Hand-over note: pavement delivery robot, after the visit to the park operator

The customer runs deliveries of meals and parcels across a campus and an exhibition park. They want an outdoor delivery robot that drives itself on footpaths among pedestrians. They will take 60 a year.

What they need:
- Carry 20 kg. The largest item is 240 x 280 x 420 mm. Nobody should kneel to load it, or lift goods over anything higher than 900 mm.
- Hold 5 km/h on the level and never exceed 6 km/h, the limit on their paths.
- Climb 10 degree ramps fully loaded and cross 30 mm kerb lips.
- Work 6 hours between charges.
- Be no wider than 600 mm over everything fixed to it, and turn round inside a lift car 1,100 mm wide.
- Weigh 60 kg empty, so that two people can get it into a van.
- Work in rain and spray, IP55 for everything that spray can harm.
- Have a stop button, stay put on a ramp without power, and still be pushed by hand when it is dead.
- Resist a passer-by: a 200 N pull must neither open it nor take a panel off.

Fixed by their navigation software:
- Lidar: 103 mm across, 72 mm high, central 1/4-20 thread, two locating holes 88.9 mm apart. It needs a clear view all round.
- Stereo camera: 175 x 30 x 33 mm, two M3 threads 72 mm apart in its back, looking ahead.

Money: build cost under 14,000 euro each, and no more than 60,000 euro of tooling in the first year. The look will change after the first season, so they won't pay for tools that must run for years.

Our side: we assemble and test in our own hall. The usual regional suppliers are open to us: foundries, moulders and formers of plastic, machine shops, sheet metal and welding, 3D printing, extrusions, springs, rubber, paint and plating, circuit boards and catalogue parts.

# The design

**What the paths and the lift ask for**

The aim is 60 kg empty, but a first sum of the pieces comes to about 67 kg. All loads below therefore use 87 kg with payload. With the empty mass split evenly and the payload near the rear axle, the rear wheels carry 52 kg, or 255 N each. I take three times that for a kerb, rounded to 800 N a wheel.

**1. Turning in a lift car: four fixed wheels, no steering**

A steered front axle on the same 310 mm wheelbase, at 45 degrees of lock, swings the nose through a circle of about 1.47 m. That fails the 1.1 m car. Driving the left and right wheels in opposite directions turns the robot about its middle. The farthest point, an end of the rear bumper strip, then sweeps a 952 mm circle.

The price is tyre scrub. At a grip of 0.65 a turn needs 853 N x 0.65 x 155/226 x 0.108 m / 4 = 10 N m a wheel on average, and more at the loaded rear.

**2. Where the payload stands: behind the electronics, under a roof lid**

A side door would put the sill at the bay's floor, 264 mm above ground, and people would kneel. A roof lid has them lift over about 770 mm.

A tub in the middle of the robot would balance best, but leaves two rooms of about 225 mm at nose and tail, with the wiring split between them. I move the tub 130 mm back. All the electronics on the upright panel are then reached through one front hatch or from the empty bay.

The cost is pitching: loaded, the front wheels should lift at about 4 m/s2, an estimate. The battery therefore lies low and forward, and the controller keeps to 1.5 m/s2, less on slopes.

**3. Drive inside the wheel**

At the front axle only 40 mm remains between battery tray and suspension arm. Even at the full 600 mm width it would be about 77 mm, too little for an in-line gearmotor. So each wheel holds a gearless hub motor, 6 N m rated and 15 N m peak.

| Case, per wheel | Needed | Available |
|---|---|---|
| 10 degree climb: (148 N + 34 N rolling) x 0.108 m / 4 | 4.9 N m | 6 rated |
| Turn on the spot | 10 N m on average; rear 255 N x 0.65 x 155/226 x 0.108 m = 12 N m | 15 peak |
| Parked at 10 degrees: 148 N x 0.108 m / 4 | 4.0 N m | 12 from the brake |

- At 145 rpm the 216 mm tyre gives 5.9 km/h.
- The motor takes 11 A rated and 30 A peak. Its driver channel gives 15 A and 30 A.
- Of 800 N at the tyre's middle, the outer bearing (6002) takes two thirds, the inner (6004) the rest.
- The hollow C45 axle, 20 mm with an 11 mm bore, sees 800 N x 58 mm / 620 mm3 = 75 MPa where its flat begins, just inside the arm.

**4. Keeping four wheels on uneven paving**

Four rigid wheels would rock on three. Each axle is clamped in a 100 mm arm under a coil spring. The rate is 81,500 x 4^4 / (8 x 26^3 x 6) = 25 N/mm, so the payload sinks the rear by about 4 mm. Rubber buffers limit the axle to 5 mm down and 12.6 mm up, inside the 16 mm between tyre and arch.

**5. A wet floor and a dry room**

Sealing the wheel arches round moving arms is not practical. The belly pan stays open to the wheels, and a 4 mm aluminium deck above it is the boundary. One endless foam ring closes the deck's edge and the shell seam together. Air enters and leaves through two filters in the deck, behind splash walls.

The lid closes on a hollow seal round the tub. Water in the roof seams falls into a gutter with four drain hoses.

**6. Shells for one season's look**

Injection moulds for eight shells, some about 800 mm long, do not fit 60,000 euro of tooling. Bent aluminium cannot take the double curves, and at 1.5 mm weighs 4.1 kg/m2 against 3.2 for 3 mm ASA. So the shells are vacuum-formed ASA, with printed nylon frames bonded in where screws, hinges and lamps need thickness.

**7. Energy, stopping and pushing**

The mean draw is estimated at 200 W, 44 W of it to hold the brakes open. A 1,512 Wh pack gives 1,512 x 0.9 / 200 = 6.8 h.

The stop button first lets the computer slow the wheels at 1.5 m/s2, which takes 0.9 m from full speed. The safety relay then opens after 1.5 s, whatever the computer does. If the computer hangs, the robot can run on for 1.64 m/s x 1.5 s = 2.5 m before the brakes close; the risk assessment must settle before release whether that delay can stay. The rear bumper strip acts at once.

A key in the tail feeds the brakes from a separate buffer, so a dead robot can be pushed for about 25 minutes.

**8. Sensors and leads**

The lidar stands on an arched tower at 898 mm, so that its lowest beam, 15 degrees down, clears the roof's rear edge. That beam meets the ground only about 3.5 m away, so the tail has its own camera and ultrasonic sensors.

Motor leads leave through the hollow axles, hang in a loop for the arm's travel and rise through grommets to drivers on the deck. Shell leads are plugged last, through the hatch or the bay.

**Making it, 60 a year**

- Formed ASA: shells, flanks, lid and pan. They need draft and open shapes; windows and edges are routed.
- Nylon powder, printed: tower, front plate, lid rails, lid ribs and shell brackets, mostly 3 mm and thicker, with heat-set inserts.
- Laser-cut aluminium: deck, bulkhead and roof plate stay flat, with M4 threads in the 4 mm plate. Small brackets are bent.
- Steel tube, welded and powder-coated: the base frame. Pivot holes are reamed in line after welding.
- Turned and milled: hubs, covers, axles, arms.
- Rotation-moulded HDPE: the tub.
- Bought: motors, brakes, battery, electronics, lamps, latch, gas spring, tyres, seals.

**Assembly and service**

1. Frame with buffers, springs and arms.
2. Battery tray; deck with drivers, filters and uprights; cleats.
3. Belly pan, then the four wheels, built on the bench.
4. Bulkhead and roof plate with their units.
5. Battery through the deck, its cover, the tub.
6. Tail, lid, nose.
7. Flanks, bonded to their cleats on the robot.
8. Tower, lidar, front plate.

To change the battery, lift out the tub and undo six cover screws, the battery's leads with the charge fuse, and the rear clamp.

**Check against the brief**

- 20 kg and the largest item: met for size. The tub is 274 x 314 mm at the floor, with 479 mm above the floor's bumps. Strength under 20 kg isn't shown: the bending of deck and battery cover between the upper rails has to be worked out for a kerb's blow.
- Loading height: met, about 770 mm of 900. Small goods lie up to 484 mm down; the tub lifts out.
- Speed: 5 km/h met on the level, with 5.9 km/h. The 6 km/h limit isn't secured: at the same 145 rpm a tyre of 220 mm gives 6.0, so the controller must be set to each robot's measured tyres. Holding it downhill: to be tested.
- 10 degree ramp: met for torque. An instant brake closure at full speed could tip it on a ramp, so ramps must be taken slowly. To be tested. Backing on the level, the brakes start at 4 x 12 N m / 0.108 m / 87 kg = 5.1 m/s2, which can make the loaded front hop on its undamped springs. Its wheels then lose their grip, and the rear pair's 2.6 m/s2 cannot hold it up. The controller therefore caps the speed at 0.5 m/s on ramps and at 0.25 m/s in reverse. By the estimate of 4 m/s2, the loaded centre of gravity lies 125 mm ahead of the rear axle and 125 x 9.81 / 4 = 307 mm up. On a 10 degree ramp it must rise 24 mm to go over the nose and 7.4 mm to go over the tail, which takes at least 0.69 and 0.38 m/s. The caps hold up the robot's release until the centre of gravity has been measured and they are corrected by it.
- 30 mm lip: missed from a standstill. On the lip's edge the rear axle bears 853 N x 185/235 = 671 N and needs 671 N x 75 mm = 50 N m. Its motors peak at 30, and the front pair's grip adds only 182 N x 0.65 x 78 mm = 9. The controller must take lips with a run-up; its speed and shock are to be tested, and the model doesn't have it yet.
- 6 hours: to be tested. The estimated draw gives 6.8 h, and many ramps would shorten it.
- Width: met, 526 mm of 600 over the side plugs.
- Lift car: to be tested. A turn about the middle needs 952 mm, which fits, but with payload the heavier rear draws the turning centre back and the nose swings wider.
- 60 kg: missed, about 67 kg. Taking out the 7.6 kg battery for the van leaves 59.4 kg, and the tub above it, about 2 kg of HDPE, can stay out too; the first robot must be weighed like this. The customer must say whether that will do, or 7 kg has to come out of frame, plates and wheels; the model doesn't have that yet.
- IP55: to be tested.
- Stop button, parking and pushing: provided; parking torque met, the rest to be tested.
- 200 N pull: to be tested.
- Lidar and camera mounts: met, with pegs 88.9 mm apart about the 1/4-20 screw and M3 screws 72 mm apart. Lidar view: met with the lid shut. The lowest beam, 15 degrees down, starts 162 mm above the roof and falls 142 mm on its way to the rear edge, 155 mm to its corners. On a tower 50 mm lower it would start at 112 mm and strike the roof. A whip aerial would hide about 1 degree, so a flat one lies under the plastic roof, its reception to be tested.
- Cost and tooling: not costed. Suppliers' prices must be added up against 14,000 euro a robot and 60,000 euro of tools before release. Formed shells, printed small parts and flat plates serve them.

Other weak spots: the springs have no dampers, which the arms must get if the loaded robot hops in driving tests, and the gas spring holds the open lid with only about 2.5 N m, which a gust near 10 m/s overcomes. The check link's track therefore has a notch, 12 mm long and 4 mm deep. When the lid is thrown back from 85 to about 79 degrees, the link's pin drops in and holds it. To shut the lid, one opens it fully and lifts the link past the notch. The catch is to be tested in wind.

design.py (build123d, millimetres) builds the pieces and their assembly, and ends with product, the parts list, where each made piece names the folder of its shop programs. Its other words: bodies: what moves as one, the first standing still; joins: how the copies of a body hold; joints: a tree, each at 0 in the pose drawn; after: joints that move first; holds_by: the pair that keeps a setting, or hand, or load; stops: copies that meet at the end of a range; loops: pins that close a linkage; rolls: how it runs on the floor; springs: their two ends; cables: drawn only; order: each copy with the way it comes from, and how far; show: about six seconds of the product at work; along: threaded on before the wire is fixed; carries: the load of its use; yearly: how many are made in a year; spec: the ratings, loads, sizes and flows of such a product; drives: what moves each axis; tools: tool points with their payload. Part 1 of 4:

FILE: design.py
"""Four-wheel outdoor delivery robot. The nose points to -y, its left flank to +x."""

import math
from functools import cache
from itertools import product as pairs

from build123d import *


# Skin
WALL, SEAM, BOND = 3, 1.5, 0.2  # formed wall, gap between two shells, glue line
HALF_W, SEAM_X = 260, 209  # flat of the flanks, and where they meet nose, roof and tail
BELLY_Z, BELT_Z, BROW_Z, ROOF_Z = 80, 253, 380, 769
NOSE_Y, TAIL_Y = -368, 410  # at the seams
NOSE_CROWN, ROOF_CROWN = 36, 5
BROW_Y, HAUNCH_Y, HAUNCH_Z = -96, 315, 660  # where the curves of nose and tail run out
FLAT_NOSE, FLAT_ROOF, FLAT_TAIL = -235, 685, 350  # edges of the flank's flat
FULL_NOSE, FULL_ROOF, FULL_TAIL = 0.1, 0.75, 0.75  # its shoulders: 0 a parabola, 1 an ellipse
PAN_ROWS = [(275, -1, -1.5), (BELT_Z, 0, 0), (205, 3, 5), (155, 9, 16), (106, 20, 34), (BELLY_Z, 44, 62)]  # height, inset at the sides, inset at the ends
FLANK_STEP, STEP_R = [(-420, 353), (163, 353), (248, 431), (440, 431)], 8  # joint of upper and lower flank
CREASE_Z, CREASE_Y, CREASE_R, CREASE_DEEP = 427, (-232, 140), 5, 0.8  # a routed groove for the faint step in the flank
CREASE_BEND, CREASE_TURN = 200, 34  # radius and angle through which it follows the front shoulder
RIB_T, RIB_Z, RIB_END, RIB_BEND, RIB_TURN, LAP_W = 5, (321, 518), 345, 188, 32, 20  # ribs and lap strip behind each flank
ARCH_R, ARCH_X, NOTCH_X, NOTCH_L = 124, 196, (122, 216), 232
STRIP_Z, STRIP_H, STRIP_Y, SLOT_R = 309, 15, (-252, 340), 4.5
BLINKER_H, BLINKER_Y = 12, (-341, -275)
SPEAKER_AT, GRILLE_PITCH, GRILLE_RINGS, GRILLE_HOLE = (297, 375), 9, 4, 5
PLUG_AT, PLUG_D, PLUG_HOLE = (17, 650), 46, 38
PIP_AT, PIP_DEEP = (-118, 759), 1.2  # a blind dimple in each shoulder
HATCH_Z, HATCH, PLATE_HOLE = 457, (324, 164, 55), 6.2
GASKET_T, GASKET_W, GASKET_SEAT = 2, 6, WALL + 1.4  # foam tape behind the front plate and in the seams
HATCH_SCREWS = [(x, z) for z in (508, 404) for x in (-135, 135)]
EYE_Z, EYE_D = 500, 26
LAMP_X, LAMP_Z, LAMP_HOLE, LAMP_SEAT_Y = 141, 321, 57, -361
SONAR_X, SONAR_Z, SONAR_D = 192, 504, 24
PORT_RIM = (2.5, 3.5)  # height and width of the raised blend round each of the nose's ports
REAR_SONAR_X, REAR_SONAR_Z, REAR_EYE_Z = 75, 340, 520  # two sensors and a camera look back, and a sensor out of each rear corner
BUMPER, BUMPER_Z, BUMPER_LEAD = (400, 25, 22), 272, (180, 8)  # a contact strip across the tail; place and hole of its lead
BEZEL_Z, BEZEL, BEZEL_SCREW_Z, BEZEL_SEAT_Y = 673, (226, 62, 24), 695, -270
STEREO, STEREO_Z, STEREO_BACK_Y, STEREO_BASE, STEREO_SCREW_X = (175, 30, 33), 668, -259, 120, 36
STEREO_GAP, STEREO_TAPE, STEREO_TAPE_Y = 2.5, (9, 3.5), -270  # foam tape closes the gap between camera and bezel
SILL_X, SILL_Y, SILL_BORE, SILL_SEAT_Z, SILL_SLOT_Z = 130, (-377, 396), 12, 210, (142, 200)  # the upright screws that tie pan, deck, nose and tail together
GRIP_W, GRIP_Z, GRIP_R = 110, 751, 6  # finger notch behind the lid
BRACE_Z, BRACE_W = 578, 40  # it backs the tail under the stop button
TAIL_HOLE = 22.3  # IEC 60947-5-1 panel hole
TAIL_FITTINGS = {"stop": (0, 620), "switch": (-165, 315), "release": (110, 520), "lock": (60, 640), "charge": (165, 315), "left lamp": (150, 440), "right lamp": (-150, 440)}
FORK_SCREWS, FORK_PRONG = [(156, 334), (-156, 334)], 20  # they hold the tail's top, under the shut lid
SPLASH_Y, AIR_SLOT, AIR_SLOTS = 297, (75, 11), list(pairs((-90, 0, 90), (-312, 312)))  # walls part the pan's nose and tail from the wheels; air and water pass its floor there

# Lidar tower
TOWER_W, TOWER_Y, TOWER_LEAN, TOWER_TAPER, TOWER_Z, CAP_Z = 210, (-262, -132), 5.6, 1.1, 872, 891  # the lidar's lowest beam clears the roof's rear corners
FLARE_Z, FLARE = (708, 740), 19  # the blend of its front into the nose
TUNNEL_W, TUNNEL_TOP = 86, 848
SKIRT_W, SKIRT_Y = (216, 228), (-254, -99)  # it widens toward the lid's seam
MOUND, MOUND_Z, MOUND_SLOPE = (95, 60), 911, (8, 44)  # it cradles the lidar's sides, and falls away ahead and behind
RIM_TONGUE, RIM_GROOVE, RIM_GASKET, RIM_WALL = (3, 5.5), (2, 6.5), (2.25, 6.25), 8.5  # the cap's joint, as insets from the outside
RIM_H, RIM_LEDGE, TOWER_FOAM, TOWER_FOAM_SEAT = 2.5, 4, 3, 2  # both of the cap's gaskets are squeezed by a third
LIDAR_GASKET, WEEP_AT, WEEP, DUCT_COLLAR = (74, 82), (98, 728), 4, (24, 776)  # each leg drains outward; collars keep its water out of the ducts
TOWER_FEET = [(x, y) for y in (-175, -143) for x in (-82, 82)]
FOOT_Z, FOOT_SEAT_Z, FOOT_D = 748, 790, 13
DUCTS, DUCT_D = [(-60, -154), (60, -154)], 20  # cable ways through the roof; an RJ45, M12 or USB plug passes
CAP_SCREWS, CAP_SEAT_Z = [(x, y) for y in (-250, -141) for x in (-96, 96)], CAP_Z - 3
LIDAR_Y, LIDAR_Z, LIDAR_D, LIDAR_H, LIDAR_PEG_X, LIDAR_LEAD_X, LIDAR_SEAT_Z = -200, 898, 103, 72, 44.45, 25, 889  # VLP-16 foot: 1/4-20 thread, two pegs
IMU_Y, IMU_Z, IMU_SCREW_X = -160, 858, 19
PUCKS_AT, PUCK_HOLE = [(140, -140), (-140, -140)], 12.5  # the satellite and LTE aerials look up through the nose's roof

# Wheels; z runs outward from the tyre's inner face
WHEEL_X, WHEEL_Y, WHEEL_R, TYRE_W, TREAD_BLOCKS = 192, 155, 108, 68, 24
DISC_D, DISC_T, SPOKES, SPOKE_W, DISC_SCREW_R = 126, 3, 5, 8, 50
HUB_R, HUB_BORE_R, HUB_MOUTH, HUB_FLOOR, HUB_STEP, HUB_FACE, HUB_NOSE_R = 67, 58.5, -6, 50, 58, 64, 56
POCKET_DEEP, POCKET_R = 8, (21, 44)
COVER_BACK, COVER_BOSS, COVER_BOSS_R, COVER_SCREW_R, COVER_SCREWS = -10, -19.5, 27, 62.75, 6
ORING, ORING_Z = (114.5, 1.5), -3
INNER_BEARING, OUTER_BEARING, SEAL = (20, 42, 12), (15, 32, 9), (20, 35, 7)  # ISO 15 sizes 6004 and 6002; ISO 6194 seal
RING_PRESS, TYRE_STRETCH, LEAD_IN = 0.02, 3, 0.5
KNURL_Z = (30, 54)  # a knurl on the hub keeps the tyre from turning
SHIM, END_FLOAT, RELIEF = (15, 21, 0.5), 0.1, (12, 1)  # a DIN 988 shim is picked to leave this float between the two bearings
DISC_THREAD, COVER_THREAD, ARMATURE_THREAD, CLAMP_THREAD, ENCODER_THREAD = (8.5, 10), (10, 12), (7, 8.2), (16, 19), (7.5, 9)  # tapped and drilled depth
AXLE_END, AXLE_STEP, COLLAR_R, COLLAR_L, AXLE_BORE, LEAD_D = -60, -21, 12.5, 20, 11, 8
FLAT_R, FLAT_Z, LEAD_SLOT, KEY, KEY_Z = 8, (-56, -24), (9, 5.5, 17), (14, 6, 3.5, 2.8), 33  # DIN 6885 key
STACK, STATOR_R, STATOR_BORE_R, SLOTS, POLES, AIR_GAP = (25, 45), 52.5, 32, 27, 30, 0.5
CARRIER_FLANGE_R, LEAD_HOLE_R, LEAD_HOLE_D, LEAD_WAY, BRAKE_SCREW_R, ARMATURE_SCREW_R = 35, 17.5, 12, 5.5, 25, 36
LEAF_T, ARMATURE_T, BRAKE_GAP = 0.4, 4, 0.3  # the brake's leaf spring lets its armature cross the gap
ENCODER_BOARD, ENCODER_RING, ENCODER_SEAT, ENCODER_SCREWS = (24, 62, 1.6), (44, 60, 3.5), 1, [(0, 17), (0, -17)]  # the board sits on a pilot, the ring in a recess

# Suspension and frame
ARM_X, ARM_W, ARM_L, PIN_D, BUSH_D = 152, 36, 100, 12, 14
PIVOT_Y = WHEEL_Y + ARM_L
ARM_TOP, ARM_SEAT, ARM_TAIL, ARM_FACE, SPRING_POCKET = 24, 18, 4, -7, 31
ARM_OUTLINE = [(-15, -15, 14), (48, -15, 20), (66, ARM_FACE, 20), (128, ARM_FACE, 3), (137, ARM_TAIL, 9), (165, ARM_TAIL, 3), (165, ARM_TOP, 3), (-15, ARM_TOP, 14)]
CLAMP, CLAMP_SCREWS = (31.8, 54, 10), [(x, y) for y in (-19, 19) for x in (-9, 9)]
LUG_T, LUG_H, LUG_GAP = 5, 30, 38.4
SPRING = {"wire": 4, "outer": 30, "active_coils": 6, "free_length": 75, "fitted_length": 69}  # 25 N/mm: the payload sinks the rear 4 mm, a motor's peak torque 6 mm
BUFFER_D, BUFFER_H, BUMP_POST, BUMP_Y, DROOP_Y = 20, 15, 30, 125, 105  # both buffers meet the arm's tail, beside the spring
GUIDE_D, GUIDE_H = 20, 10  # it centres the spring's top
TUBE, TUBE_H, RAIL_H, TUBE_WALL, LUG_WALL = 20, 40, 50, 1.5, 3  # the tubes that carry the pivot lugs have the thick wall
FRAME_Z, FRAME_TOP, FRAME_Y, CROSS_L = 89, 251, 275, 370
LOWER_RAIL_X, UPPER_RAIL_X, POST_X, VENT_D = 70, 175, 160, 4
BAR, SEAT_L, SEAT_W, PAN_SCREW_X, PAN_HOLE = (350, 40, 6), 55, 60, 30, 8
RIVET_HOLE, RIVET_HEAD, DECK_NUTS_Y, TRAY_NUTS_Y = 9, 1.5, (-255, -95, 95, 255), (-200, 120)
TRAY_Z, TRAY_T, TRAY_L, TRAY_Y, TRAY_LIP = FRAME_Z + TUBE + RIVET_HEAD, 2, 520, -12, 22
BATTERY, BATTERY_Y, RUNNER = (180, 280, 95), -94, (10, 4)  # it lies forward, against the payload over the rear axle
TOE, TOE_W, HOLD_FOOT, HOLD_SCREW = (12, 18), 70, 20, (22, 12)  # reach and height of its 45 degree toes, which two clamps hold down
BATTERY_Z = TRAY_Z + TRAY_T

# Deck, uprights and roof plate
PLATE_T, SHEET_T = 4, 3
DECK_LOW = FRAME_TOP + RIVET_HEAD
DECK_Z = DECK_LOW + PLATE_T
DECK_GAP, DECK_SEAL = 3.5, (5, 8)  # the deck follows the skin; an endless foam ring closes this gap and the belt seam
DECK_X, DECK_SEAL_Z = HALF_W - WALL - DECK_GAP, DECK_Z + 1 - DECK_SEAL[1]
DECK_HALF = [(0, -432, 608), (206.5, -361.5, 3), (DECK_X, -300, 200), (DECK_X, 395, 53), (206, TAIL_Y - WALL - DECK_GAP, 20)]
DECK_OUTLINE = [*DECK_HALF, *((-x, y, r) for x, y, r in DECK_HALF[:0:-1])]
BAY, BAY_Y, BAY_LAP, BAY_SCREWS = (210, 320), 114, (18, 12), list(pairs((-113, 113), (0, 130, 260)))  # the battery lifts out here, under the tub
BAY_GASKET, BAY_GAP = 1.5, 1.2
COVER_Z = DECK_Z + BAY_GAP
PLATE_Z = 742
UPRIGHT, UPRIGHT_X, UPRIGHT_Y, SLOT_W, SLOT_LIP, SLOT_DEEP = 20, 200, (-115, 325), 5, 1.8, 6.3  # 20 x 20 profile, slot 5
UPRIGHT_L, UPRIGHT_THREAD = PLATE_Z - PLATE_T - DECK_Z, 15
PLATE_OUTLINE = [(112, -188, 8), (-112, -188, 8), (-224, -128, 8), (-224, 372, 20), (224, 372, 20), (224, -128, 8)]
KERB_X, KERB_Y, KERB_W, KERB_T = 222, (-109, 362), 7, 8  # it makes the roof plate a gutter under the lid's seams, and seals against the tail fork
DRAINS, DRAIN_D = [(158, -93), (-158, -93), (125, 346), (-125, 346)], 8  # two at each end of the gutter
CLEAT_W, CLEAT_PAD, CLEAT_Z = 30, 40, (280, 460, 650)
BULKHEAD_W, BULKHEAD_Z, BULKHEAD_SCREWS_Z = 418, (330, 640), (350, 620)
BULKHEAD_Y = UPRIGHT_Y[0] - UPRIGHT / 2
GROMMET_HOLE, LEAD_X, LEAD_Y, POWER_WAY, CHARGE_WAY = 25, (103, 137), -80, (-55, -155), (148, 215)
GROMMETS = [*((side * x, LEAD_Y) for x in LEAD_X for side in (1, -1)), POWER_WAY, CHARGE_WAY]
AIR_Y, FAN, FAN_PITCH, FAN_BORE, FILTER_T = (-330, 345), (60, 25), 50, 57, 10  # the fan draws through one filter, the air leaves through the other
BRACKET_W, BRACKET_T, BRACKET_SCREWS = 90, 2, [(-30, -168), (30, -168)]

# Cargo bay and lid
TUB, TUB_Y, TUB_TOP, TUB_WALL, TUB_DRAFT, TUB_FILLET, TUB_RIM_R, TUB_LIP = (310, 350, 40), 130, 748, 3.5, 1, 16, 8, 12
TUB_STEPS_Z, TUB_STEP = (460, 605), (3, 12)  # they stiffen the walls
TUB_Z, DIMPLE = COVER_Z + SHEET_T, (4.5, 5, 35, 6)  # it stands on the battery cover, with dimples (radius, depth, lean, blend) over its screws, and lifts out by its lip
LID_Y, LID_GAP, LID_OPEN = (-92, 348), 5.5, 85  # the front edge swings through the gap
HINGE_Y, HINGE_Z, HINGE_X, HINGE_T, HINGE_SCREWS_Y, LUG_THREAD = -82, 759, 186, 8, (-81, -67), (8, 9.5)
HINGE_PIN, HINGE_COLLAR = (5.98, 16, 9.5), (10, 1.5)  # diameter, length in the rail and in the lug; the collar lies captive between the two
STAY_FOOT, STAY_HEAD, STAY_L, STAY_STROKE, STAY_X = (HINGE_Y + 26, HINGE_Z - 7), (HINGE_Y + 136, HINGE_Z - 3), 145, 40, 193.5
CHECK_L, CHECK_W, CHECK_T, CHECK_X, CHECK_EYE, CHECK_SLOT = 200, 14, 6, 190.5, 6.05, 6.6  # the check link on the right ends the lid's travel
CHECK_NOTCH = (79, 91, 4)  # start, end and depth: the link's pin drops in when a gust throws the open lid back, until a hand lifts the link
TRACK_X, TRACK_Z, TRACK_TOP, TRACK_SCREWS_Y = 197, 754, 764, (70, 267)
RAIL_X, RAIL_END, RIB_Y, RIB_W = (150, 180.3), 270, (-50, 135), 16  # the skin can grow 1.4 between the hinges
LINER_W, LINER_Y, LINER_Z, LINER_T, LINER_R, LINER_FLANGE = 356, (-66, 338), 758, 2, 5, 12  # its flanges keep it flat on the seal
LINER_TOP, LINER_SCREWS = LINER_Z + LINER_T, list(pairs((165, -165), (-56, 326)))
LINER_SHOULDER, LINER_SLOT = (5.5, 2.5), (9.8, 5.8)  # DIN 923 screws in slots that point at the striker: the skin slides 2 each way over the liner
BULB, BULB_OFF, BULB_REAR = (14, LINER_Z - PLATE_Z + 0.3, 1.5), 12, 331  # width, fitted height and wall of the lid's hollow seal; its middle outside the tub, and behind the latch's slot
COLLAR_T, COLLAR_W, COLLAR_SQUEEZE = 8, 9, 2.5
TONGUE_W, TONGUE_T, TONGUE_Y, TONGUE_Z, STRIKER_Y, STRIKER_SCREWS = 30, 2, 315, 708, 294, [(8, 302), (-8, 302)]
GUARD_W, GUARD_WALL, GUARD_Z = 64, 2, (751, LINER_Z - 1.5)  # its height ahead of the striker, and beside and behind it
LATCH_Y, LATCH_Z, LATCH, LATCH_THROW, LATCH_EAR, LATCH_SCREWS = TONGUE_Y + 7, 724, (54, 38, 28), 10, (12, 4), [(-33, BULB_REAR), (33, BULB_REAR)]
BOLT, BOLT_OUT, BOLT_IN = (10, 16), 13, 22

# Electrical units as sold: case, screw holes, place, and sockets as (side, offset, height).
# The bulkhead's front is reached through the hatch, its back from the bay; a place on it is given as seen from that side.
UNITS = {
    "Motor driver": {"size": (97, 150, 31), "holes": (70, 164), "fins": 7, "deck": [(120, -255), (-120, -255)],
                     "sockets": {"A": ("+y", -17, 24), "B": ("+y", 17, 24), "plus": ("+x", 40, 19), "minus": ("+x", 20, 19), "left link": ("+x", -30, 12), "right link": ("-x", -30, 12),
                                 "left contact": ("+x", -15, 12), "right contact": ("-x", -15, 12)}},
    "Brake relay": {"size": (44, 60, 30), "holes": (0, 74), "deck": [(215, -2)],
                    "sockets": {"brakes": ("-x", -20, 12), "coil": ("-x", -4, 12), "supply": ("-x", 16, 20), "release": ("+y", -14, 22)}},
    "Release buffer": {"size": (60, 90, 48), "holes": (0, 104), "deck": [(215, 112)], "sockets": {"in": ("-x", -30, 36), "out": ("-x", 30, 36)}},
    "Charge diode": {"size": (40, 50, 30), "holes": (0, 64), "deck": [(205, CHARGE_WAY[1])], "sockets": {"pack": ("-x", 0, 22), "socket": ("+y", -12, 22)}},
    "Sensor hub": {"size": (44, 90, 24), "holes": (0, 104), "deck": [(-205, 180)],
                   "sockets": {"computer": ("-y", 13, 14), **{f"port {k}": ("+x", 32 - 16 * k, 14) for k in range(5)}}},
    "Breaker": {"size": (44, 60, 42), "holes": (0, 84), "front": [(-150, 400)], "sockets": {"in": ("-y", 0, 26), "out": ("+x", 0, 26)}},
    "Fuse box": {"size": (80, 60, 40), "holes": (0, 84), "front": [(0, 400)],
                 "sockets": {"in": ("-x", 0, 26), "drives": ("+x", 0, 26), "minus": ("-y", -28, 26), "left return": ("-y", 28, 32), "right return": ("-y", -12, 32),
                             "computer": ("-y", -8, 14), "body": ("-y", 8, 14), "router": ("-y", 24, 14)}},
    "Contactor": {"size": (50, 44, 50), "holes": (0, 68), "front": [(150, 400)],
                  "sockets": {"in": ("-x", 0, 26), "left": ("-y", 15, 26), "right": ("-y", -15, 26), "coil": ("-y", 0, 14)}},
    "Computer": {"size": (130, 105, 55), "holes": (100, 118), "fins": 12, "front": [(-100, 560)],
                 "sockets": {"supply": ("-y", 15, 12), "bus": ("-x", -30, 40), "right sonar": ("-x", 0, 40), "hub": ("-x", -30, 14), "eye": ("+x", -12, 42), "left sonar": ("+x", 8, 42), "ethernet": ("+x", 25, 14),
                             "audio": ("+y", -26, 14), "relay": ("+y", -8, 14), "board": ("+y", 10, 14), "stereo": ("+y", 25, 30), "imu": ("+y", 40, 44)}},
    "Router": {"size": (110, 74, 25), "holes": (0, 88), "front": [(125, 585)],
               "sockets": {"supply": ("-y", -42, 12), "ethernet": ("-x", 0, 14), "lidar": ("+x", 0, 14), "aerial": ("+y", -25, 14), "puck": ("+y", 15, 14)}},
    "Lidar box": {"size": (80, 50, 28), "holes": (0, 64), "front": [(140, 485)], "sockets": {"supply": ("-y", -27, 12), "ethernet": ("+x", 0, 14), "lidar": ("-x", 0, 21)}},
    "Computer converter": {"size": (74, 60, 32), "holes": (0, 74), "fins": 7, "back": [(100, 385)], "sockets": {"in": ("-y", 20, 16), "out": ("-y", -15, 16)}},
    "Router converter": {"size": (74, 60, 32), "holes": (0, 74), "fins": 7, "back": [(-95, 385)], "sockets": {"in": ("-y", 28, 16), "router": ("-y", 12, 16), "lidar": ("-y", -18, 16)}},
    "Body converter": {"size": (74, 60, 32), "holes": (0, 74), "fins": 7, "back": [(0, 385)],
                       "sockets": {"in": ("-y", -12, 16), "fan": ("-y", -26, 16), "buffer": ("-y", 14, 24), "board": ("+y", 27, 14), "amplifier": ("+y", -14, 16), "relay": ("+y", -28, 16)}},
    "Safety relay": {"size": (90, 60, 55), "holes": (0, 74), "back": [(-105, 560)],
                     "sockets": {"supply": ("-y", 30, 16), "coil": ("-y", -35, 16), "brakes": ("-y", -17, 45), "stop": ("-x", 12, 45), "bumper": ("-x", -12, 45), "computer": ("+y", 15, 20)}},
    "Amplifier": {"size": (44, 60, 24), "holes": (0, 74), "back": [(-27, 530)], "sockets": {"supply": ("-y", 13, 16), "speaker": ("-y", -13, 16), "audio": ("+y", -13, 16)}},
}
UNIT_FLANGE, SOCKET_L = 4.5, 6
BOARD, BOARD_R, BOARD_AT, BOARD_T, BOARD_LIFT, POST_D = (130, 84), 3, (70, 560), 1.6, 8, 4.2  # on the bulkhead's back
BOARD_HOLES = [*pairs((-60, 60), (-37, 37)), (0, -25)]  # the fifth bears the push on the headers
TERMINAL_PITCH, TERMINALS, LID_INPUT_Y = 17, ("supply", "headlights", "right blinker", "left blinker", "markers", "latch"), 15

# Fasteners: head diameter and height, tap drill, clearance hole
HEADS = {"ISO4762": {3: (5.5, 3), 4: (7, 4), 5: (8.5, 5), 6: (10, 6)}, "ISO7380": {3: (5.7, 1.65), 4: (7.6, 2.2), 5: (9.5, 2.75), 6: (10.5, 3.3)}}
TAP_DRILL, CLEAR, CLINCH = {3: 2.5, 4: 3.3, 5: 4.2, 6: 5}, {3: 3.4, 4: 4.5, 5: 5.5, 6: 6.6}, {4: (5.4, 7.9), 5: (6.4, 8.7)}
UP, DOWN = (Align.CENTER, Align.CENTER, Align.MIN), (Align.CENTER, Align.CENTER, Align.MAX)
HANDS = (1, -1)  # left, right
CORNERS = [(hand, end) for end in (-1, 1) for hand in HANDS]  # front left, front right, rear left, rear right
FAR = 1000


# ---------------------------------------------------------------- modelling aids

def block(x, y, z):
    """A box between the given limits."""
    return Solid.make_box(abs(x[1] - x[0]), abs(y[1] - y[0]), abs(z[1] - z[0]), Plane((min(x), min(y), min(z))))


def rod(d, start, end):
    way = Vector(end) - Vector(start)
    return Solid.make_cylinder(d / 2, way.length, Plane(start, z_dir=way))


def at(origin, z_dir=(0, 0, 1), x_dir=None):
    return Location(Plane(origin, x_dir=x_dir, z_dir=z_dir))


def ring_of(radius, count, start=0):
    return [(radius * math.cos(math.radians(start + 360 * k / count)), radius * math.sin(math.radians(start + 360 * k / count))) for k in range(count)]


def grid_of(wide, long):
    return sorted({(x * wide / 2, y * long / 2) for x in HANDS for y in HANDS})


def bends_of(corners, radii):
    """For each inner corner of a polyline: where its bend starts, its middle and where it ends."""
    found = []
    for before, corner, after, radius in zip(corners, corners[1:], corners[2:], radii):
        back, on = (before - corner).normalized(), (after - corner).normalized()
        half = math.radians(back.get_angle(on)) / 2
        found.append((corner + back * (radius / math.tan(half)), corner + (back + on).normalized() * (radius / math.sin(half) - radius), corner + on * (radius / math.tan(half))))
    return found


def rounded(corners):
    """A face through corners (x, y, radius)."""
    points = [Vector(x, y) for x, y, _ in corners]
    bends = bends_of([points[-1], *points, points[0]], [r for *_, r in corners])
    edges = []
    for (start, middle, end), following in zip(bends, bends[1:] + bends[:1]):
        if (end - start).length > 1e-6:
            edges.append(Edge.make_three_point_arc(start, middle, end))
        edges.append(Edge.make_line(end, following[0]))
    face = Face(Wire(edges))
    return face if face.normal_at().Z > 0 else -face


def folded(line, t):
    """The section of sheet t thick, bent along a centre line with an inside radius of t."""
    points = [Vector(p) for p in line]
    ways = [(b - a).normalized() for a, b in zip(points, points[1:])]
    sides = []
    for side in HANDS:
        corners = []
        for point, a, b in zip(points, ways[:1] + ways, ways + ways[-1:]):
            shifted, turn = point + Vector(0, 0, side).cross(a + b) * (t / 2 / (1 + a.dot(b))), a.cross(b).Z
            corners.append((shifted.X, shifted.Y, 0 if abs(turn) < 1e-9 else t if turn * side > 0 else 2 * t))
        sides.append(corners)
    return rounded(sides[0] + sides[1][::-1])


def turned(outline):
    """A body of revolution about z through points (r, z)."""
    with BuildPart() as body:
        with BuildSketch(Plane.XZ):
            Polygon(*outline, align=None)
        revolve(axis=Axis.Z)
    return body.part


def tapped(d, mouth, way, thread, drilled):
    """The room of a blind tapped hole."""
    mouth, way = Vector(mouth), Vector(way)
    return rod(d, mouth, mouth + way * thread) + rod(TAP_DRILL[d], mouth, mouth + way * drilled)


def across(distance):
    """A sketch plane seen from the front (x, z) at that y; it extrudes toward the nose."""
    return Plane.XZ.offset(-distance)


# ---------------------------------------------------------------- the skin

def side_outline(x, nose, roof, tail, rise, reach):
    """The body's outline from the side."""
    low, point = BELT_Z - 50, lambda y, z: Vector(x, y, z)
    return Face(Wire([
        Edge.make_line(point(nose, low), point(nose, BROW_Z)),
        Edge.make_bezier(point(nose, BROW_Z), point(nose, BROW_Z + rise * (roof - BROW_Z)), point(BROW_Y + reach * (nose - BROW_Y), roof), point(BROW_Y, roof)),
        Edge.make_line(point(BROW_Y, roof), point(HAUNCH_Y, roof)),
        Edge.make_bezier(point(HAUNCH_Y, roof), point(HAUNCH_Y + 0.58 * (tail - HAUNCH_Y), roof), point(tail, HAUNCH_Z + 0.58 * (roof - HAUNCH_Z)), point(tail, HAUNCH_Z)),
        Edge.make_line(point(tail, HAUNCH_Z), point(tail, low)),
        Edge.make_line(point(tail, low), point(nose, low))]))


@cache
def middle_body(depth=0):
    """Nose, roof and tail between the flanks, that depth under the skin."""
    sections = []
    for x in (-SEAM_X - 25, 0, SEAM_X + 25):
        crown, lean = 1 - (x / SEAM_X) ** 2, math.hypot(1, 2 * NOSE_CROWN * x / SEAM_X ** 2)
        sections.append(side_outline(x, NOSE_Y - NOSE_CROWN * crown + depth * lean, ROOF_Z + ROOF_CROWN * crown - depth, TAIL_Y - depth, 0.62 - 0.08 * crown, 0.64 - 0.07 * crown))
    with BuildPart() as body:
        loft(sections)
    return body.part


def fullness(s, full):
    """How far a shoulder has come from the flat (s = 0) to the seam (s = 1)."""
    return s * math.sqrt(1 + full * (1 - s * s)) if s <= 1 else 1 + (1 - full) * (s - 1)


def shoulder(seam, flat, full, s, depth):
    slope = abs(seam - flat) * (1 - full) / (2 * (HALF_W - SEAM_X))
    return flat + (seam - math.copysign(depth * math.hypot(1, slope), seam - flat) - flat) * fullness(s, full)


@cache
def flank_body(depth=0):
    """The left flank, that depth under the skin; it runs on a little past the seam."""
    sections = []
    for s in (1.15, 1.07, 1, 0.93, 0.85, 0.75, 0.62, 0.47, 0.32, 0.16, 0):
        ease = 1 - fullness(s, FULL_NOSE)
        sections.append(side_outline(HALF_W - depth - (HALF_W - depth - SEAM_X) * s * s, shoulder(NOSE_Y, FLAT_NOSE, FULL_NOSE, s, depth), shoulder(ROOF_Z, FLAT_ROOF, FULL_ROOF, s, depth),
                                     shoulder(TAIL_Y, FLAT_TAIL, FULL_TAIL, s, depth), 0.62 - 0.2 * ease, 0.64 - 0.25 * ease))
    with BuildPart() as body:
        loft(sections)
    return body.part


def plan_outline(z, side, end, inset):
    """The pan's outline from above: the belt line drawn in at the sides and ends, and a further inset all round."""
    half, nose, tail = HALF_W - side, NOSE_Y - NOSE_CROWN + end, TAIL_Y - end
    corners = []
    for stretch, seam, flat, full, mitre in ((nose / (NOSE_Y - NOSE_CROWN), NOSE_Y, FLAT_NOSE, FULL_NOSE, (0.58, -0.85)), (tail / TAIL_Y, TAIL_Y, FLAT_TAIL, FULL_TAIL, (0.1, 1))):
        x0, y0 = SEAM_X * half / HALF_W - mitre[0] * inset, seam * stretch - mitre[1] * inset
        for hand in HANDS:
            corners.append([Vector(hand * (half - inset - (half - inset - x0) * s * s), flat * stretch + (y0 - flat * stretch) * fullness(s, full), z) for s in (1, 0.9, 0.75, 0.5, 0.25, 0)])
    fl, fr, bl, br = corners
    return Face(Wire([Edge.make_three_point_arc(fr[0], (0, nose + inset, z), fl[0]), Edge.make_spline(fl), Edge.make_line(fl[-1], bl[-1]), Edge.make_spline(bl[::-1]),
                      Edge.make_line(bl[0], br[0]), Edge.make_spline(br), Edge.make_line(br[-1], fr[-1]), Edge.make_spline(fr[::-1])]))


@cache
def pan_body(depth=0):
    """The belly, that depth under the skin: a curved wall down to a crease, then a bevel to the floor."""
    square_to_wall = [(0, 1), (0, 1), (0, 1.01), (0, 1.03), (0.52, 0.9), (1, 0.43)]
    sections = [plan_outline(z + rise * depth, side, end, inset * depth) for (z, side, end), (rise, inset) in zip(PAN_ROWS, square_to_wall)]
    with BuildPart() as body:
        loft(sections[:-1])
        loft(sections[-2:], ruled=True)
    return body.part


@cache
def on_nose(x, z):
    """The point of the nose at x, z, and the way that it faces."""
    return min(middle_body().find_intersection_points(Axis((x, -FAR, z), (0, 1, 0))), key=lambda hit: hit[0].Y)


@cache
def on_flank(start, way):
    """The point of the left flank where a line from inside leaves it, and the way that it faces."""
    return max(flank_body().find_intersection_points(Axis(start, way)), key=lambda hit: hit[0].X)


def on_corner(hand):
    """The same for the sensor in a rear corner."""
    return [Vector(hand * v.X, v.Y, v.Z) for v in on_flank((SEAM_X, TAIL_Y - HALF_W + SEAM_X, REAR_SONAR_Z), (2, 1, 0))]


def pip_centre():
    point, facing = on_flank((0, *PIP_AT), (1, 0, 0))
    return point + facing * (CREASE_R - PIP_DEEP)


def hatch_seat(x, z):
    """Where a boss of the front plate seats on the carrier."""
    return round(on_nose(x, z)[0].Y) + 12


# ---------------------------------------------------------------- formed shells

def middle_shell(y, z, half=SEAM_X - SEAM / 2):
    with BuildPart() as shell:
        add(middle_body())
        add(middle_body(WALL), mode=Mode.SUBTRACT)
        add(block((-half, half), y, z), mode=Mode.INTERSECT)
    return shell.part


def front_windows():
    with BuildSketch() as windows:
        with Locations((0, HATCH_Z)):
            RectangleRounded(*HATCH)
        with Locations((0, BEZEL_Z)):
            RectangleRounded(*BEZEL)
        with Locations((LAMP_X, LAMP_Z), (-LAMP_X, LAMP_Z)):
            Circle(LAMP_HOLE / 2)
    return windows.sketch


def make_front_shell():
    with BuildPart() as shell:
        add(middle_shell((-FAR, LID_Y[0] - LID_GAP), (BELT_Z + SEAM, FAR)))
        with BuildSketch(across(-200)):
            add(front_windows())
        extrude(amount=FAR, mode=Mode.SUBTRACT)
        for hand in HANDS:
            point, facing = on_nose(hand * SONAR_X, SONAR_Z)
            add(rod(SONAR_D + BOND, point + facing * 5, point - facing * 10), mode=Mode.SUBTRACT)
        with BuildSketch(Plane.XY.offset(PLATE_Z)):  # the tower's feet and cables pass here
            with Locations(*TOWER_FEET):
                Circle(FOOT_D / 2 + 1)
            with Locations(*DUCTS):
                Circle(DUCT_COLLAR[0] / 2 + 0.5)
        extrude(amount=50, mode=Mode.SUBTRACT)
    return shell.part


def make_lid():
    return middle_shell(LID_Y, (PLATE_Z, FAR), SEAM_X - SEAM)


def finger_notch():
    with BuildPart() as room:
        with BuildSketch(across(FAR)):
            with Locations((0, GRIP_Z)):
                RectangleRounded(GRIP_W, 60, GRIP_R, align=(Align.CENTER, Align.MIN))
        extrude(amount=FAR - HAUNCH_Y)
    return room.part


TAIL_HOLES = [(TAIL_HOLE, list(TAIL_FITTINGS.values())), (SONAR_D + BOND, [(hand * REAR_SONAR_X, REAR_SONAR_Z) for hand in HANDS]),
              (EYE_D + BOND, [(0, REAR_EYE_Z)]), (BUMPER_LEAD[1], [(BUMPER_LEAD[0], BUMPER_Z)])]


def make_rear_shell():
    with BuildPart() as shell:
        add(middle_shell((LID_Y[1] + 2 * SEAM, FAR), (BELT_Z + SEAM, FAR)))
        with BuildSketch(across(FAR)):
            for d, places in TAIL_HOLES:
                with Locations(*places):
                    Circle(d / 2)
        extrude(amount=FAR - HAUNCH_Y, mode=Mode.SUBTRACT)
        add(finger_notch(), mode=Mode.SUBTRACT)
    return shell.part


def flank_limits(upper, lift=0):
    """What the upper or lower flank covers, seen from the side."""
    edge, shift = (FAR, SEAM / 2) if upper else (BELT_Z + SEAM, lift - SEAM / 2)
    radii = (0, STEP_R, STEP_R, 0)
    return rounded([*((y, z + shift, r) for (y, z), r in zip(FLANK_STEP, radii)), (FLANK_STEP[-1][0], edge, 0), (FLANK_STEP[0][0], edge, 0)])


def light_slots():
    with BuildSketch() as slots:
        for (start, end), high in ((STRIP_Y, STRIP_H), (BLINKER_Y, BLINKER_H)):
            with Locations(((start + end) / 2, STRIP_Z)):
                RectangleRounded(end - start, high, SLOT_R)
    return slots.sketch


def grille_holes():
    return [(SPEAKER_AT[0] + u, SPEAKER_AT[1] + v) for k in range(GRILLE_RINGS + 1) for u, v in ring_of(k * GRILLE_PITCH, max(6 * k, 1))]


def crease():
    """The room of the groove along the left flank and round its front shoulder."""
    x, axis = HALF_W + CREASE_R - CREASE_DEEP, Axis((HALF_W - CREASE_BEND, CREASE_Y[0], 0), (0, 0, -1))
    with BuildPart() as groove:
        with BuildSketch(across(CREASE_Y[0])):
            with Locations((x, CREASE_Z)):
                Circle(CREASE_R)
        revolve(axis=axis, revolution_arc=CREASE_TURN)
        add(rod(2 * CREASE_R, (x, CREASE_Y[0], CREASE_Z), (x, CREASE_Y[1], CREASE_Z)))
        for y, turn in ((CREASE_Y[1], 0), (CREASE_Y[0], CREASE_TURN)):
            add(Solid.make_sphere(CREASE_R, Plane((x, y, CREASE_Z), x_dir=(1, 0, 0), z_dir=(0, -1 if turn else 1, 0)), 0, 90).rotate(axis, turn))
    return groove.part


def pip():
    """The room of the dimple in the left shoulder: a ball end that comes in from the side."""
    centre = pip_centre()
    with BuildPart() as room:
        with BuildSketch(Plane(centre)):
            add(rounded([(-CREASE_R, 0, 0), (4 * CREASE_R, 0, 0), (4 * CREASE_R, CREASE_R, 0), (-CREASE_R, CREASE_R, CREASE_R - 0.01)]))
        revolve(axis=Axis(centre, (1, 0, 0)))
    return room.part


@cache
def flank(upper):
    with BuildPart() as shell:
        add(flank_body())
        add(flank_body(WALL), mode=Mode.SUBTRACT)
        with BuildSketch(Plane.YZ.offset(SEAM_X + SEAM / 2)):
            add(flank_limits(upper))
        extrude(amount=HALF_W, mode=Mode.INTERSECT)
        with BuildSketch(Plane.YZ.offset(SEAM_X)):
            if upper:
                with Locations(PLUG_AT):
                    Circle(PLUG_HOLE / 2)
            else:
                add(light_slots())
        extrude(amount=HALF_W, mode=Mode.SUBTRACT)
        if upper:
            add(crease(), mode=Mode.SUBTRACT)
            add(pip(), mode=Mode.SUBTRACT)
        else:
            point, facing = on_corner(1)
            add(rod(SONAR_D + BOND, point + facing * 5, point - facing * 10), mode=Mode.SUBTRACT)
    return shell.part


def make_upper_flank_left():
    return flank(True)


def make_lower_flank_left():
    return flank(False)


def make_upper_flank_right():
    with BuildPart() as shell:
        add(flank(True).mirror(Plane.YZ))
    return shell.part


def make_lower_flank_right():
    with BuildPart() as shell:
        add(flank(False).mirror(Plane.YZ))
        with BuildSketch(Plane.YZ.offset(-SEAM_X)):
            with Locations(*grille_holes()):
                Circle(GRILLE_HOLE / 2)
        extrude(amount=-HALF_W, mode=Mode.SUBTRACT)
    return shell.part


def pan_notches():
    with BuildSketch() as notches:
        with Locations(*((hand * sum(NOTCH_X) / 2, end * WHEEL_Y) for hand, end in CORNERS)):
            RectangleRounded(NOTCH_X[1] - NOTCH_X[0], NOTCH_L, 10)
    return notches.sketch


def pan_screws():
    return grid_of(2 * PAN_SCREW_X, 2 * DROOP_Y)


def sill_screws(end):
    return [(hand * SILL_X, SILL_Y[end > 0]) for hand in HANDS]


def sill_slots():
    with BuildSketch() as slots:
        with Locations(*((hand * SILL_X, sum(SILL_SLOT_Z) / 2) for hand in HANDS)):
            SlotOverall(SILL_SLOT_Z[1] - SILL_SLOT_Z[0], SILL_BORE, rotation=90)
    return slots.sketch


def air_slots():
    with BuildSketch() as slots:
        with Locations(*AIR_SLOTS):
            SlotOverall(*AIR_SLOT)
    return slots.sketch


def make_belly_pan():
    with BuildPart() as pan:
        add(pan_body())
        add(pan_body(WALL), mode=Mode.SUBTRACT)
        split(bisect_by=Plane.XY.offset(BELT_Z), keep=Keep.BOTTOM)
        for hand, end in CORNERS:
            add(rod(2 * ARCH_R, (hand * ARCH_X, end * WHEEL_Y, WHEEL_R), (hand * FAR, end * WHEEL_Y, WHEEL_R)), mode=Mode.SUBTRACT)
        with BuildSketch():
            add(pan_notches())
            add(air_slots())
            with Locations(*pan_screws()):
                Circle(PAN_HOLE / 2)
        extrude(amount=WHEEL_R, mode=Mode.SUBTRACT)
        with BuildSketch(Plane.XZ):
            add(sill_slots())
        extrude(amount=FAR, both=True, mode=Mode.SUBTRACT)
    return pan.part


def tub_body(depth=0):
    """The tub's outside, or what lies that depth under it; the rim has the size TUB."""
    sections, shift = [], depth * TUB_STEP[0] / (TUB_STEP[1] + math.hypot(*TUB_STEP))
    for n, z in enumerate((TUB_Z + depth, *(step + rise + shift for step in TUB_STEPS_Z for rise in (0, TUB_STEP[1])), TUB_TOP - depth)):
        inset = depth + (TUB_TOP - z) * math.tan(math.radians(TUB_DRAFT)) + TUB_STEP[0] * (len(TUB_STEPS_Z) - n // 2)
        sections.append(Pos(0, TUB_Y, z) * rounded([(x * (TUB[0] / 2 - inset), y * (TUB[1] / 2 - inset), TUB[2] - inset) for x, y in ((1, 1), (-1, 1), (-1, -1), (1, -1))]))
    with BuildPart() as body:
        loft(sections, ruled=True)
        fillet(body.faces().sort_by(Axis.Z)[0].edges(), TUB_FILLET - depth)
        fillet(body.faces().sort_by(Axis.Z)[-1].edges(), TUB_RIM_R - depth)
        top = DIMPLE[0] + depth * math.tan(math.radians(45 - DIMPLE[2] / 2))
        with Locations(*((x, y, TUB_Z + depth) for x, y in BAY_SCREWS)):
            Cone(top + DIMPLE[1] * math.tan(math.radians(DIMPLE[2])), top, DIMPLE[1], align=UP, mode=Mode.SUBTRACT)
        fillet([wire.edge() for wire in body.faces().sort_by(Axis.Z)[0].inner_wires()], DIMPLE[3] - depth)
    return body.part


def tub_mouth():
    return round_tub(-TUB_LIP)


def make_cargo_tub():
    mouth = tub_mouth()
    with BuildPart() as tub:
        add(tub_body())
        add(tub_body(TUB_WALL), mode=Mode.SUBTRACT)
        with BuildSketch(Plane.XY.offset(TUB_TOP)):
            add(mouth)
        extrude(amount=-2 * TUB_WALL, mode=Mode.SUBTRACT)
    return tub.part


# ---------------------------------------------------------------- printed pieces

def hatch_plug(inset, depth):
    """What lies within the hatch, drawn in by the inset, and ahead of that depth under the skin."""
    with BuildPart() as plug:
        with BuildSketch(across(-300)):
            with Locations((0, HATCH_Z)):
                RectangleRounded(HATCH[0] - 2 * inset, HATCH[1] - 2 * inset, HATCH[2] - inset)
        extrude(amount=150)
        add(middle_body(depth), mode=Mode.SUBTRACT)
    return plug.part


def make_front_plate():
    with BuildPart() as rim:
        with Locations(at(on_nose(0, EYE_Z)[0] - Vector(0, PORT_RIM[0] + 1), (0, 1, 0))):
            Cone(EYE_D / 2 + 1.2, EYE_D / 2 + 1.2 + 2 * PORT_RIM[1], 16, align=UP)
        add(middle_body(1), mode=Mode.SUBTRACT)
    with BuildPart() as plate:
        add(hatch_plug(SEAM, WALL))
        for x, z in HATCH_SCREWS:
            add(rod(18, (x, hatch_seat(x, z), z), (x, -450, z)))
        add(rod(EYE_D + 6, (0, hatch_seat(0, EYE_Z) + 4, EYE_Z), (0, -450, EYE_Z)))
        add(middle_body(), mode=Mode.INTERSECT)
        add(rim.part)
        for x, z in HATCH_SCREWS:
            add(rod(13, (x, hatch_seat(x, z) - 6, z), (x, -450, z)), mode=Mode.SUBTRACT)
            add(rod(PLATE_HOLE, (x, -300, z), (x, -450, z)), mode=Mode.SUBTRACT)
        add(rod(EYE_D + BOND, (0, -300, EYE_Z), (0, -450, EYE_Z)), mode=Mode.SUBTRACT)
    return plate.part


def make_sensor_collar():
    r = (SONAR_D + BOND) / 2
    return turned([(r, 0), (r + PORT_RIM[1], 0), (r + PORT_RIM[1], 0.8), (r + 1.6, PORT_RIM[0]), (r, PORT_RIM[0])])


def make_front_carrier():  # bonded behind the nose: frame of the hatch, lamp cups and feet
    lap = 12
    with BuildPart() as carrier:
        with BuildSketch(across(-300)):
            with Locations((0, HATCH_Z)):
                RectangleRounded(HATCH[0] + 2 * lap, HATCH[1] + 2 * lap, HATCH[2] + lap)
            with Locations((0, DECK_Z + 1)):
                Rectangle(HATCH[0] + 2 * lap, HATCH_Z - DECK_Z, align=(Align.CENTER, Align.MIN))
            with Locations((0, HATCH_Z)):
                RectangleRounded(HATCH[0] - 2 * lap, HATCH[1] - 2 * lap, HATCH[2] - lap, mode=Mode.SUBTRACT)
            with Locations((0, LAMP_Z - 8)):
                RectangleRounded(180, 75, 20, mode=Mode.SUBTRACT)
        extrude(amount=150)
        add(middle_body(2 * WALL + BOND), mode=Mode.SUBTRACT)
        for x, z in HATCH_SCREWS:
            add(rod(30, (x, hatch_seat(x, z) + 13, z), (x, -450, z)))
        for x, y in sill_screws(-1):
            add(block((x - 14, x + 14), (y + 12, -450), (DECK_Z, DECK_Z + 18)))
            add(rod(LAMP_HOLE + 6, (math.copysign(LAMP_X, x), LAMP_SEAT_Y + WALL, LAMP_Z), (math.copysign(LAMP_X, x), -450, LAMP_Z)))
        add(middle_body(WALL + BOND), mode=Mode.INTERSECT)
        add(hatch_plug(SEAM, GASKET_SEAT), mode=Mode.SUBTRACT)
        for x, z in HATCH_SCREWS:
            add(rod(19, (x, hatch_seat(x, z), z), (x, -450, z)), mode=Mode.SUBTRACT)
            add(rod(6, (x, -300, z), (x, -450, z)), mode=Mode.SUBTRACT)
        for x, y in sill_screws(-1):
            add(rod(6, (x, y, DECK_Z), (x, y, DECK_Z + 13)), mode=Mode.SUBTRACT)
        for x in (LAMP_X, -LAMP_X):
            add(rod(LAMP_HOLE, (x, LAMP_SEAT_Y, LAMP_Z), (x, -450, LAMP_Z)), mode=Mode.SUBTRACT)
            add(rod(10.5, (x, -300, LAMP_Z), (x, -450, LAMP_Z)), mode=Mode.SUBTRACT)
    return carrier.part


def make_camera_bezel():
    wide, high = STEREO[0] + 2 * STEREO_GAP, STEREO[1] + 2 * STEREO_GAP
    with BuildPart() as bezel:
        with BuildSketch(across(-200)):
            with Locations((0, BEZEL_Z - 2)):
                RectangleRounded(BEZEL[0] + 20, BEZEL[1] + 14, BEZEL[2] + 6)
        extrude(amount=200)
        add(middle_body(2 * WALL + BOND), mode=Mode.SUBTRACT)
        with BuildSketch(across(STEREO_BACK_Y - 8)):
            with Locations((0, STEREO_Z)):
                SlotOverall(wide + 4, high + 4)
        extrude(amount=100)
        add(rod(15, (0, STEREO_BACK_Y, BEZEL_SCREW_Z), (0, -350, BEZEL_SCREW_Z)))
        add(middle_body(WALL + BOND), mode=Mode.INTERSECT)
        with BuildSketch(across(-200)):
            with Locations((0, STEREO_Z)):
                SlotOverall(wide, high)
            with Locations((0, BEZEL_SCREW_Z)):
                Circle(CLEAR[4] / 2)
        extrude(amount=200, mode=Mode.SUBTRACT)
        add(rod(10, (0, BEZEL_SEAT_Y, BEZEL_SCREW_Z), (0, -350, BEZEL_SCREW_Z)), mode=Mode.SUBTRACT)
    return bezel.part


def pan_bracket(end):
    """Two pillars and a web, bonded into the pan's nose or tail."""
    y = SILL_Y[end > 0]
    with BuildPart() as bracket:
        add(block((-SILL_X, SILL_X), (y - end * 30, end * 450), (SILL_SEAT_Z, DECK_SEAL_Z)))
        add(pan_body(2 * WALL + BOND), mode=Mode.SUBTRACT)
        for x, _ in sill_screws(end):
            add(block((x - 12, x + 12), (y - end * 9, end * 450), (132, DECK_LOW)))
        add(pan_body(WALL + BOND), mode=Mode.INTERSECT)
        add(Pos(0, 0, DECK_SEAL_Z) * make_deck_seal(), mode=Mode.SUBTRACT)
        for x, _ in sill_screws(end):
            add(rod(SILL_BORE, (x, y, 0), (x, y, SILL_SEAT_Z)), mode=Mode.SUBTRACT)
            add(rod(CLEAR[5], (x, y, 0), (x, y, BELT_Z)), mode=Mode.SUBTRACT)
    return bracket.part


def make_nose_bracket():
    return pan_bracket(-1)


def make_tail_bracket():
    return pan_bracket(1)


def make_tail_sill():
    inside = TAIL_Y - WALL
    with BuildPart() as sill:
        add(block((-SILL_X - 12, SILL_X + 12), (inside - WALL, inside), (DECK_Z + 1, DECK_Z + 40)))
        for x, y in sill_screws(1):
            add(block((x - 12, x + 12), (y - 10, inside), (DECK_Z, DECK_Z + 18)))
            add(rod(6, (x, y, DECK_Z), (x, y, DECK_Z + 13)), mode=Mode.SUBTRACT)
    return sill.part


def make_tail_fork():  # bonded into the rear shell, it slides over the roof plate's edge and is screwed to it
    edge, under, half = PLATE_OUTLINE[3][1], PLATE_Z - PLATE_T, FORK_SCREWS[0][0] + FORK_PRONG / 2
    with BuildPart() as fork:
        add(block((-half, half), (edge - 12, TAIL_Y), (under - 12, ROOF_Z)))
        add(middle_body(WALL + BOND), mode=Mode.INTERSECT)
        add(block((-FAR, FAR), (0, edge + 0.5), (under, PLATE_Z + 0.4)), mode=Mode.SUBTRACT)
        for x, y in FORK_SCREWS:
            with BuildSketch(Plane.YZ.offset(x)):
                Polygon((y - 10, under - 12), (edge, under - 12), (edge, under), (y - 6, under), (y - 10, under - 3), align=None)
            extrude(amount=FORK_PRONG / 2, both=True)
            add(rod(6, (x, y, 0), (x, y, under)), mode=Mode.SUBTRACT)
        add(block((-LATCH[0] / 2 - LATCH_EAR[0] - 6, LATCH[0] / 2 + LATCH_EAR[0] + 6), (0, FAR), (0, PLATE_Z + 1)), mode=Mode.SUBTRACT)
        add(finger_notch(), mode=Mode.SUBTRACT)
    return fork.part

def make_tower_saddle():  # bonded under the roof, clamped between tower and roof plate
    with BuildPart() as saddle:
        add(block((-100, 100), (PLATE_OUTLINE[0][1] + 1, TOWER_Y[1] + 4), (PLATE_Z, ROOF_Z + ROOF_CROWN)))
        add(middle_body(WALL + BOND), mode=Mode.INTERSECT)
        add(block((-42, 42), (-FAR, TOWER_Y[1] - 6), (0, FAR)), mode=Mode.SUBTRACT)
        for x, y in TOWER_FEET:
            add(rod(FOOT_D + 2, (x, y, FOOT_Z), (x, y, FAR)), mode=Mode.SUBTRACT)
            add(rod(CLEAR[5], (x, y, 0), (x, y, FAR)), mode=Mode.SUBTRACT)
        for x, y in DUCTS:
            add(rod(DUCT_COLLAR[0], (x, y, FOOT_Z), (x, y, DUCT_COLLAR[1])))
            add(rod(DUCT_D, (x, y, 0), (x, y, FAR)), mode=Mode.SUBTRACT)
            add(block((x - 16, x + 16), (y - 16.5, 0), (0, PLATE_Z + 3)), mode=Mode.SUBTRACT)  # it slides over the grommet
    return saddle.part


def tower_section(z, inset=0, flare=0):
    """The tower's outline at a height: its front leans forward, its sides outward."""
    front = TOWER_Y[0] + inset + (CAP_Z - z) * math.tan(math.radians(TOWER_LEAN)) - flare
    half, back, r = TOWER_W / 2 - inset - (CAP_Z - z) * math.tan(math.radians(TOWER_TAPER)), TOWER_Y[1] - inset, max(4 - inset, 2)
    return Pos(0, 0, z) * rounded([(half, front, r), (half, back, r), (-half, back, r), (-half, front, r)])


def tower_body(low, high, inset=0):
    with BuildPart() as body:
        loft([tower_section(z, inset) for z in (low, high)], ruled=True)
    return body.part


def tunnel(grow=0):
    with BuildPart() as room:
        with BuildSketch(across(0)):
            with Locations((0, TUNNEL_TOP - 100)):
                SlotOverall(200 + 2 * grow, TUNNEL_W + 2 * grow, rotation=90)
        extrude(amount=400)
    return room.part


def tower_rim(inset):
    """The outline of the cap's joint, drawn in by the inset; it passes inside the four screws."""
    box, (x, front), (_, back) = tower_section(TOWER_Z, inset).bounding_box(), CAP_SCREWS[1], CAP_SCREWS[3]
    reach, outer, inner = inset + 2.5, 9.5 - inset, inset - 1
    half = [(x - reach, box.min.Y, outer), (x - reach, front + reach, inner), (box.max.X, front + reach, outer),
            (box.max.X, back - reach, outer), (x - reach, back - reach, inner), (x - reach, box.max.Y, outer)]
    return rounded([*half, *((-u, v, r) for u, v, r in half[::-1])])


def rim_band(insets, high):
    return pierced(tower_rim(insets[0]), high, [], {}, [tower_rim(insets[1])])


def make_cap_gasket():
    return rim_band(RIM_GASKET, TOWER_FOAM)


def make_lidar_gasket():  # round the lidar's screw and lead
    return pierced(Circle(LIDAR_GASKET[1] / 2), TOWER_FOAM, [(LIDAR_GASKET[0], [(0, 0)])], {})


def make_lidar_tower():
    low, weep = BEZEL_Z + 25, on_nose(*WEEP_AT)[0]
    with BuildPart() as room:
        add(tower_body(low - 1, TOWER_Z - RIM_LEDGE, WALL))
        add(tunnel(WALL), mode=Mode.SUBTRACT)
        add(block((-26, 26), (IMU_Y - 17, IMU_Y + 17), (TUNNEL_TOP - 10, IMU_Z)), mode=Mode.SUBTRACT)
        for x, y in CAP_SCREWS:
            add(block((x - math.copysign(6, x), 2 * x), (y + 6, y - 20) if y < LIDAR_Y else (y - 6, y + 20), (TOWER_Z - 16, CAP_Z)), mode=Mode.SUBTRACT)
        for x, y in TOWER_FEET:
            add(block((x, 2 * x), (y - 1.5, y + 1.5), (low - 5, FOOT_SEAT_Z - 2)), mode=Mode.SUBTRACT)
        with BuildSketch(Plane.XY.offset(TOWER_Z - RIM_LEDGE)):
            add(tower_rim(RIM_TONGUE[1]))
        extrude(amount=RIM_LEDGE)
    with BuildPart() as tower:
        with BuildSketch(Plane.XY.offset(low)):  # the skirt that lies on the roof
            add(rounded([(hand * SKIRT_W[rear] / 2, SKIRT_Y[rear], 3) for hand, rear in ((1, 0), (1, 1), (-1, 1), (-1, 0))]))
        extrude(amount=TOWER_Z - low)
        add(middle_body(-2.4), mode=Mode.INTERSECT)
        add(tower_body(FLARE_Z[1], TOWER_Z))
        loft([tower_section(FLARE_Z[1] + (FLARE_Z[0] - FLARE_Z[1]) * s, flare=FLARE * s * s) for s in (0, 0.5, 1)])
        add(room.part, mode=Mode.SUBTRACT)
        add(tunnel(), mode=Mode.SUBTRACT)
        add(middle_body(-0.4), mode=Mode.SUBTRACT)
        add(Pos(0, 0, TOWER_Z) * rim_band(RIM_TONGUE, RIM_H))
        for hand in HANDS:
            add(block((hand * (weep.X - WALL), hand * TOWER_W), (weep.Y - WEEP / 2, weep.Y + WEEP / 2), (low, weep.Z + WEEP + 1)), mode=Mode.SUBTRACT)
        for x, y in TOWER_FEET:
            add(rod(FOOT_D, (x, y, FOOT_Z), (x, y, FOOT_SEAT_Z)))
            add(rod(CLEAR[5], (x, y, PLATE_Z), (x, y, TOWER_Z)), mode=Mode.SUBTRACT)
        for x, y in CAP_SCREWS:
            add(rod(5, (x, y, TOWER_Z - 12), (x, y, CAP_Z)), mode=Mode.SUBTRACT)
        for x in (-IMU_SCREW_X, IMU_SCREW_X):
            add(rod(2.2, (x, IMU_Y, IMU_Z - 8.5), (x, IMU_Y, CAP_Z)), mode=Mode.SUBTRACT)
    return tower.part


def mound():
    ridge, foot = MOUND_SLOPE
    side = [(TOWER_W, CAP_Z), (TOWER_W, LIDAR_Z), (foot, LIDAR_Z), (ridge, MOUND_Z)]
    with BuildPart() as body:
        for z, radii in ((CAP_Z, MOUND), (MOUND_Z, (LIDAR_D / 2 + 3, LIDAR_D / 2 + 2))):
            with BuildSketch(Plane((0, LIDAR_Y, z))):
                Ellipse(*radii)
        loft(ruled=True)
        with BuildSketch(Plane.YZ):
            Polygon(*((LIDAR_Y + end * y, z) for end in HANDS for y, z in side[::end]), align=None)
        extrude(amount=TOWER_W, both=True, mode=Mode.INTERSECT)
        add(rod(LIDAR_D + 1, (0, LIDAR_Y, LIDAR_Z), (0, LIDAR_Y, FAR)), mode=Mode.SUBTRACT)
    return body.part


def make_tower_cap():
    with BuildPart() as cap:
        add(tower_body(TOWER_Z, CAP_Z))
        chamfer(cap.faces().sort_by(Axis.Z)[-1].edges(), 1)
        chamfer(cap.faces().sort_by(Axis.Z)[0].edges(), 0.6)  # it marks the seam
        add(mound())
        with BuildSketch(Plane.XY.offset(TOWER_Z)):
            add(tower_rim(RIM_WALL))
        extrude(amount=CAP_SEAT_Z - WALL - TOWER_Z, mode=Mode.SUBTRACT)
        add(Pos(0, 0, TOWER_Z) * rim_band(RIM_GROOVE, RIM_H + TOWER_FOAM_SEAT), mode=Mode.SUBTRACT)
        add(Pos(0, LIDAR_Y, LIDAR_Z) * make_ring(LIDAR_GASKET[0] - 1, LIDAR_GASKET[1] + 1, -TOWER_FOAM_SEAT, 0), mode=Mode.SUBTRACT)
        for x, y in CAP_SCREWS:
            add(block((x - math.copysign(11, x), 2 * x), (y + 9, -FAR) if y < LIDAR_Y else (y - 9, 0), (CAP_SEAT_Z, FAR)), mode=Mode.SUBTRACT)
            add(rod(CLEAR[4], (x, y, 0), (x, y, FAR)), mode=Mode.SUBTRACT)
        for x in (-LIDAR_PEG_X, LIDAR_PEG_X):
            add(rod(3.8, (x, LIDAR_Y, LIDAR_Z), (x, LIDAR_Y, LIDAR_Z + 3)))
        add(rod(6.8, (0, LIDAR_Y, 0), (0, LIDAR_Y, FAR)), mode=Mode.SUBTRACT)
        add(rod(14, (0, LIDAR_Y, 0), (0, LIDAR_Y, LIDAR_SEAT_Z)), mode=Mode.SUBTRACT)
        add(rod(DUCT_D, (LIDAR_LEAD_X, LIDAR_Y, 0), (LIDAR_LEAD_X, LIDAR_Y, FAR)), mode=Mode.SUBTRACT)
    return cap.part
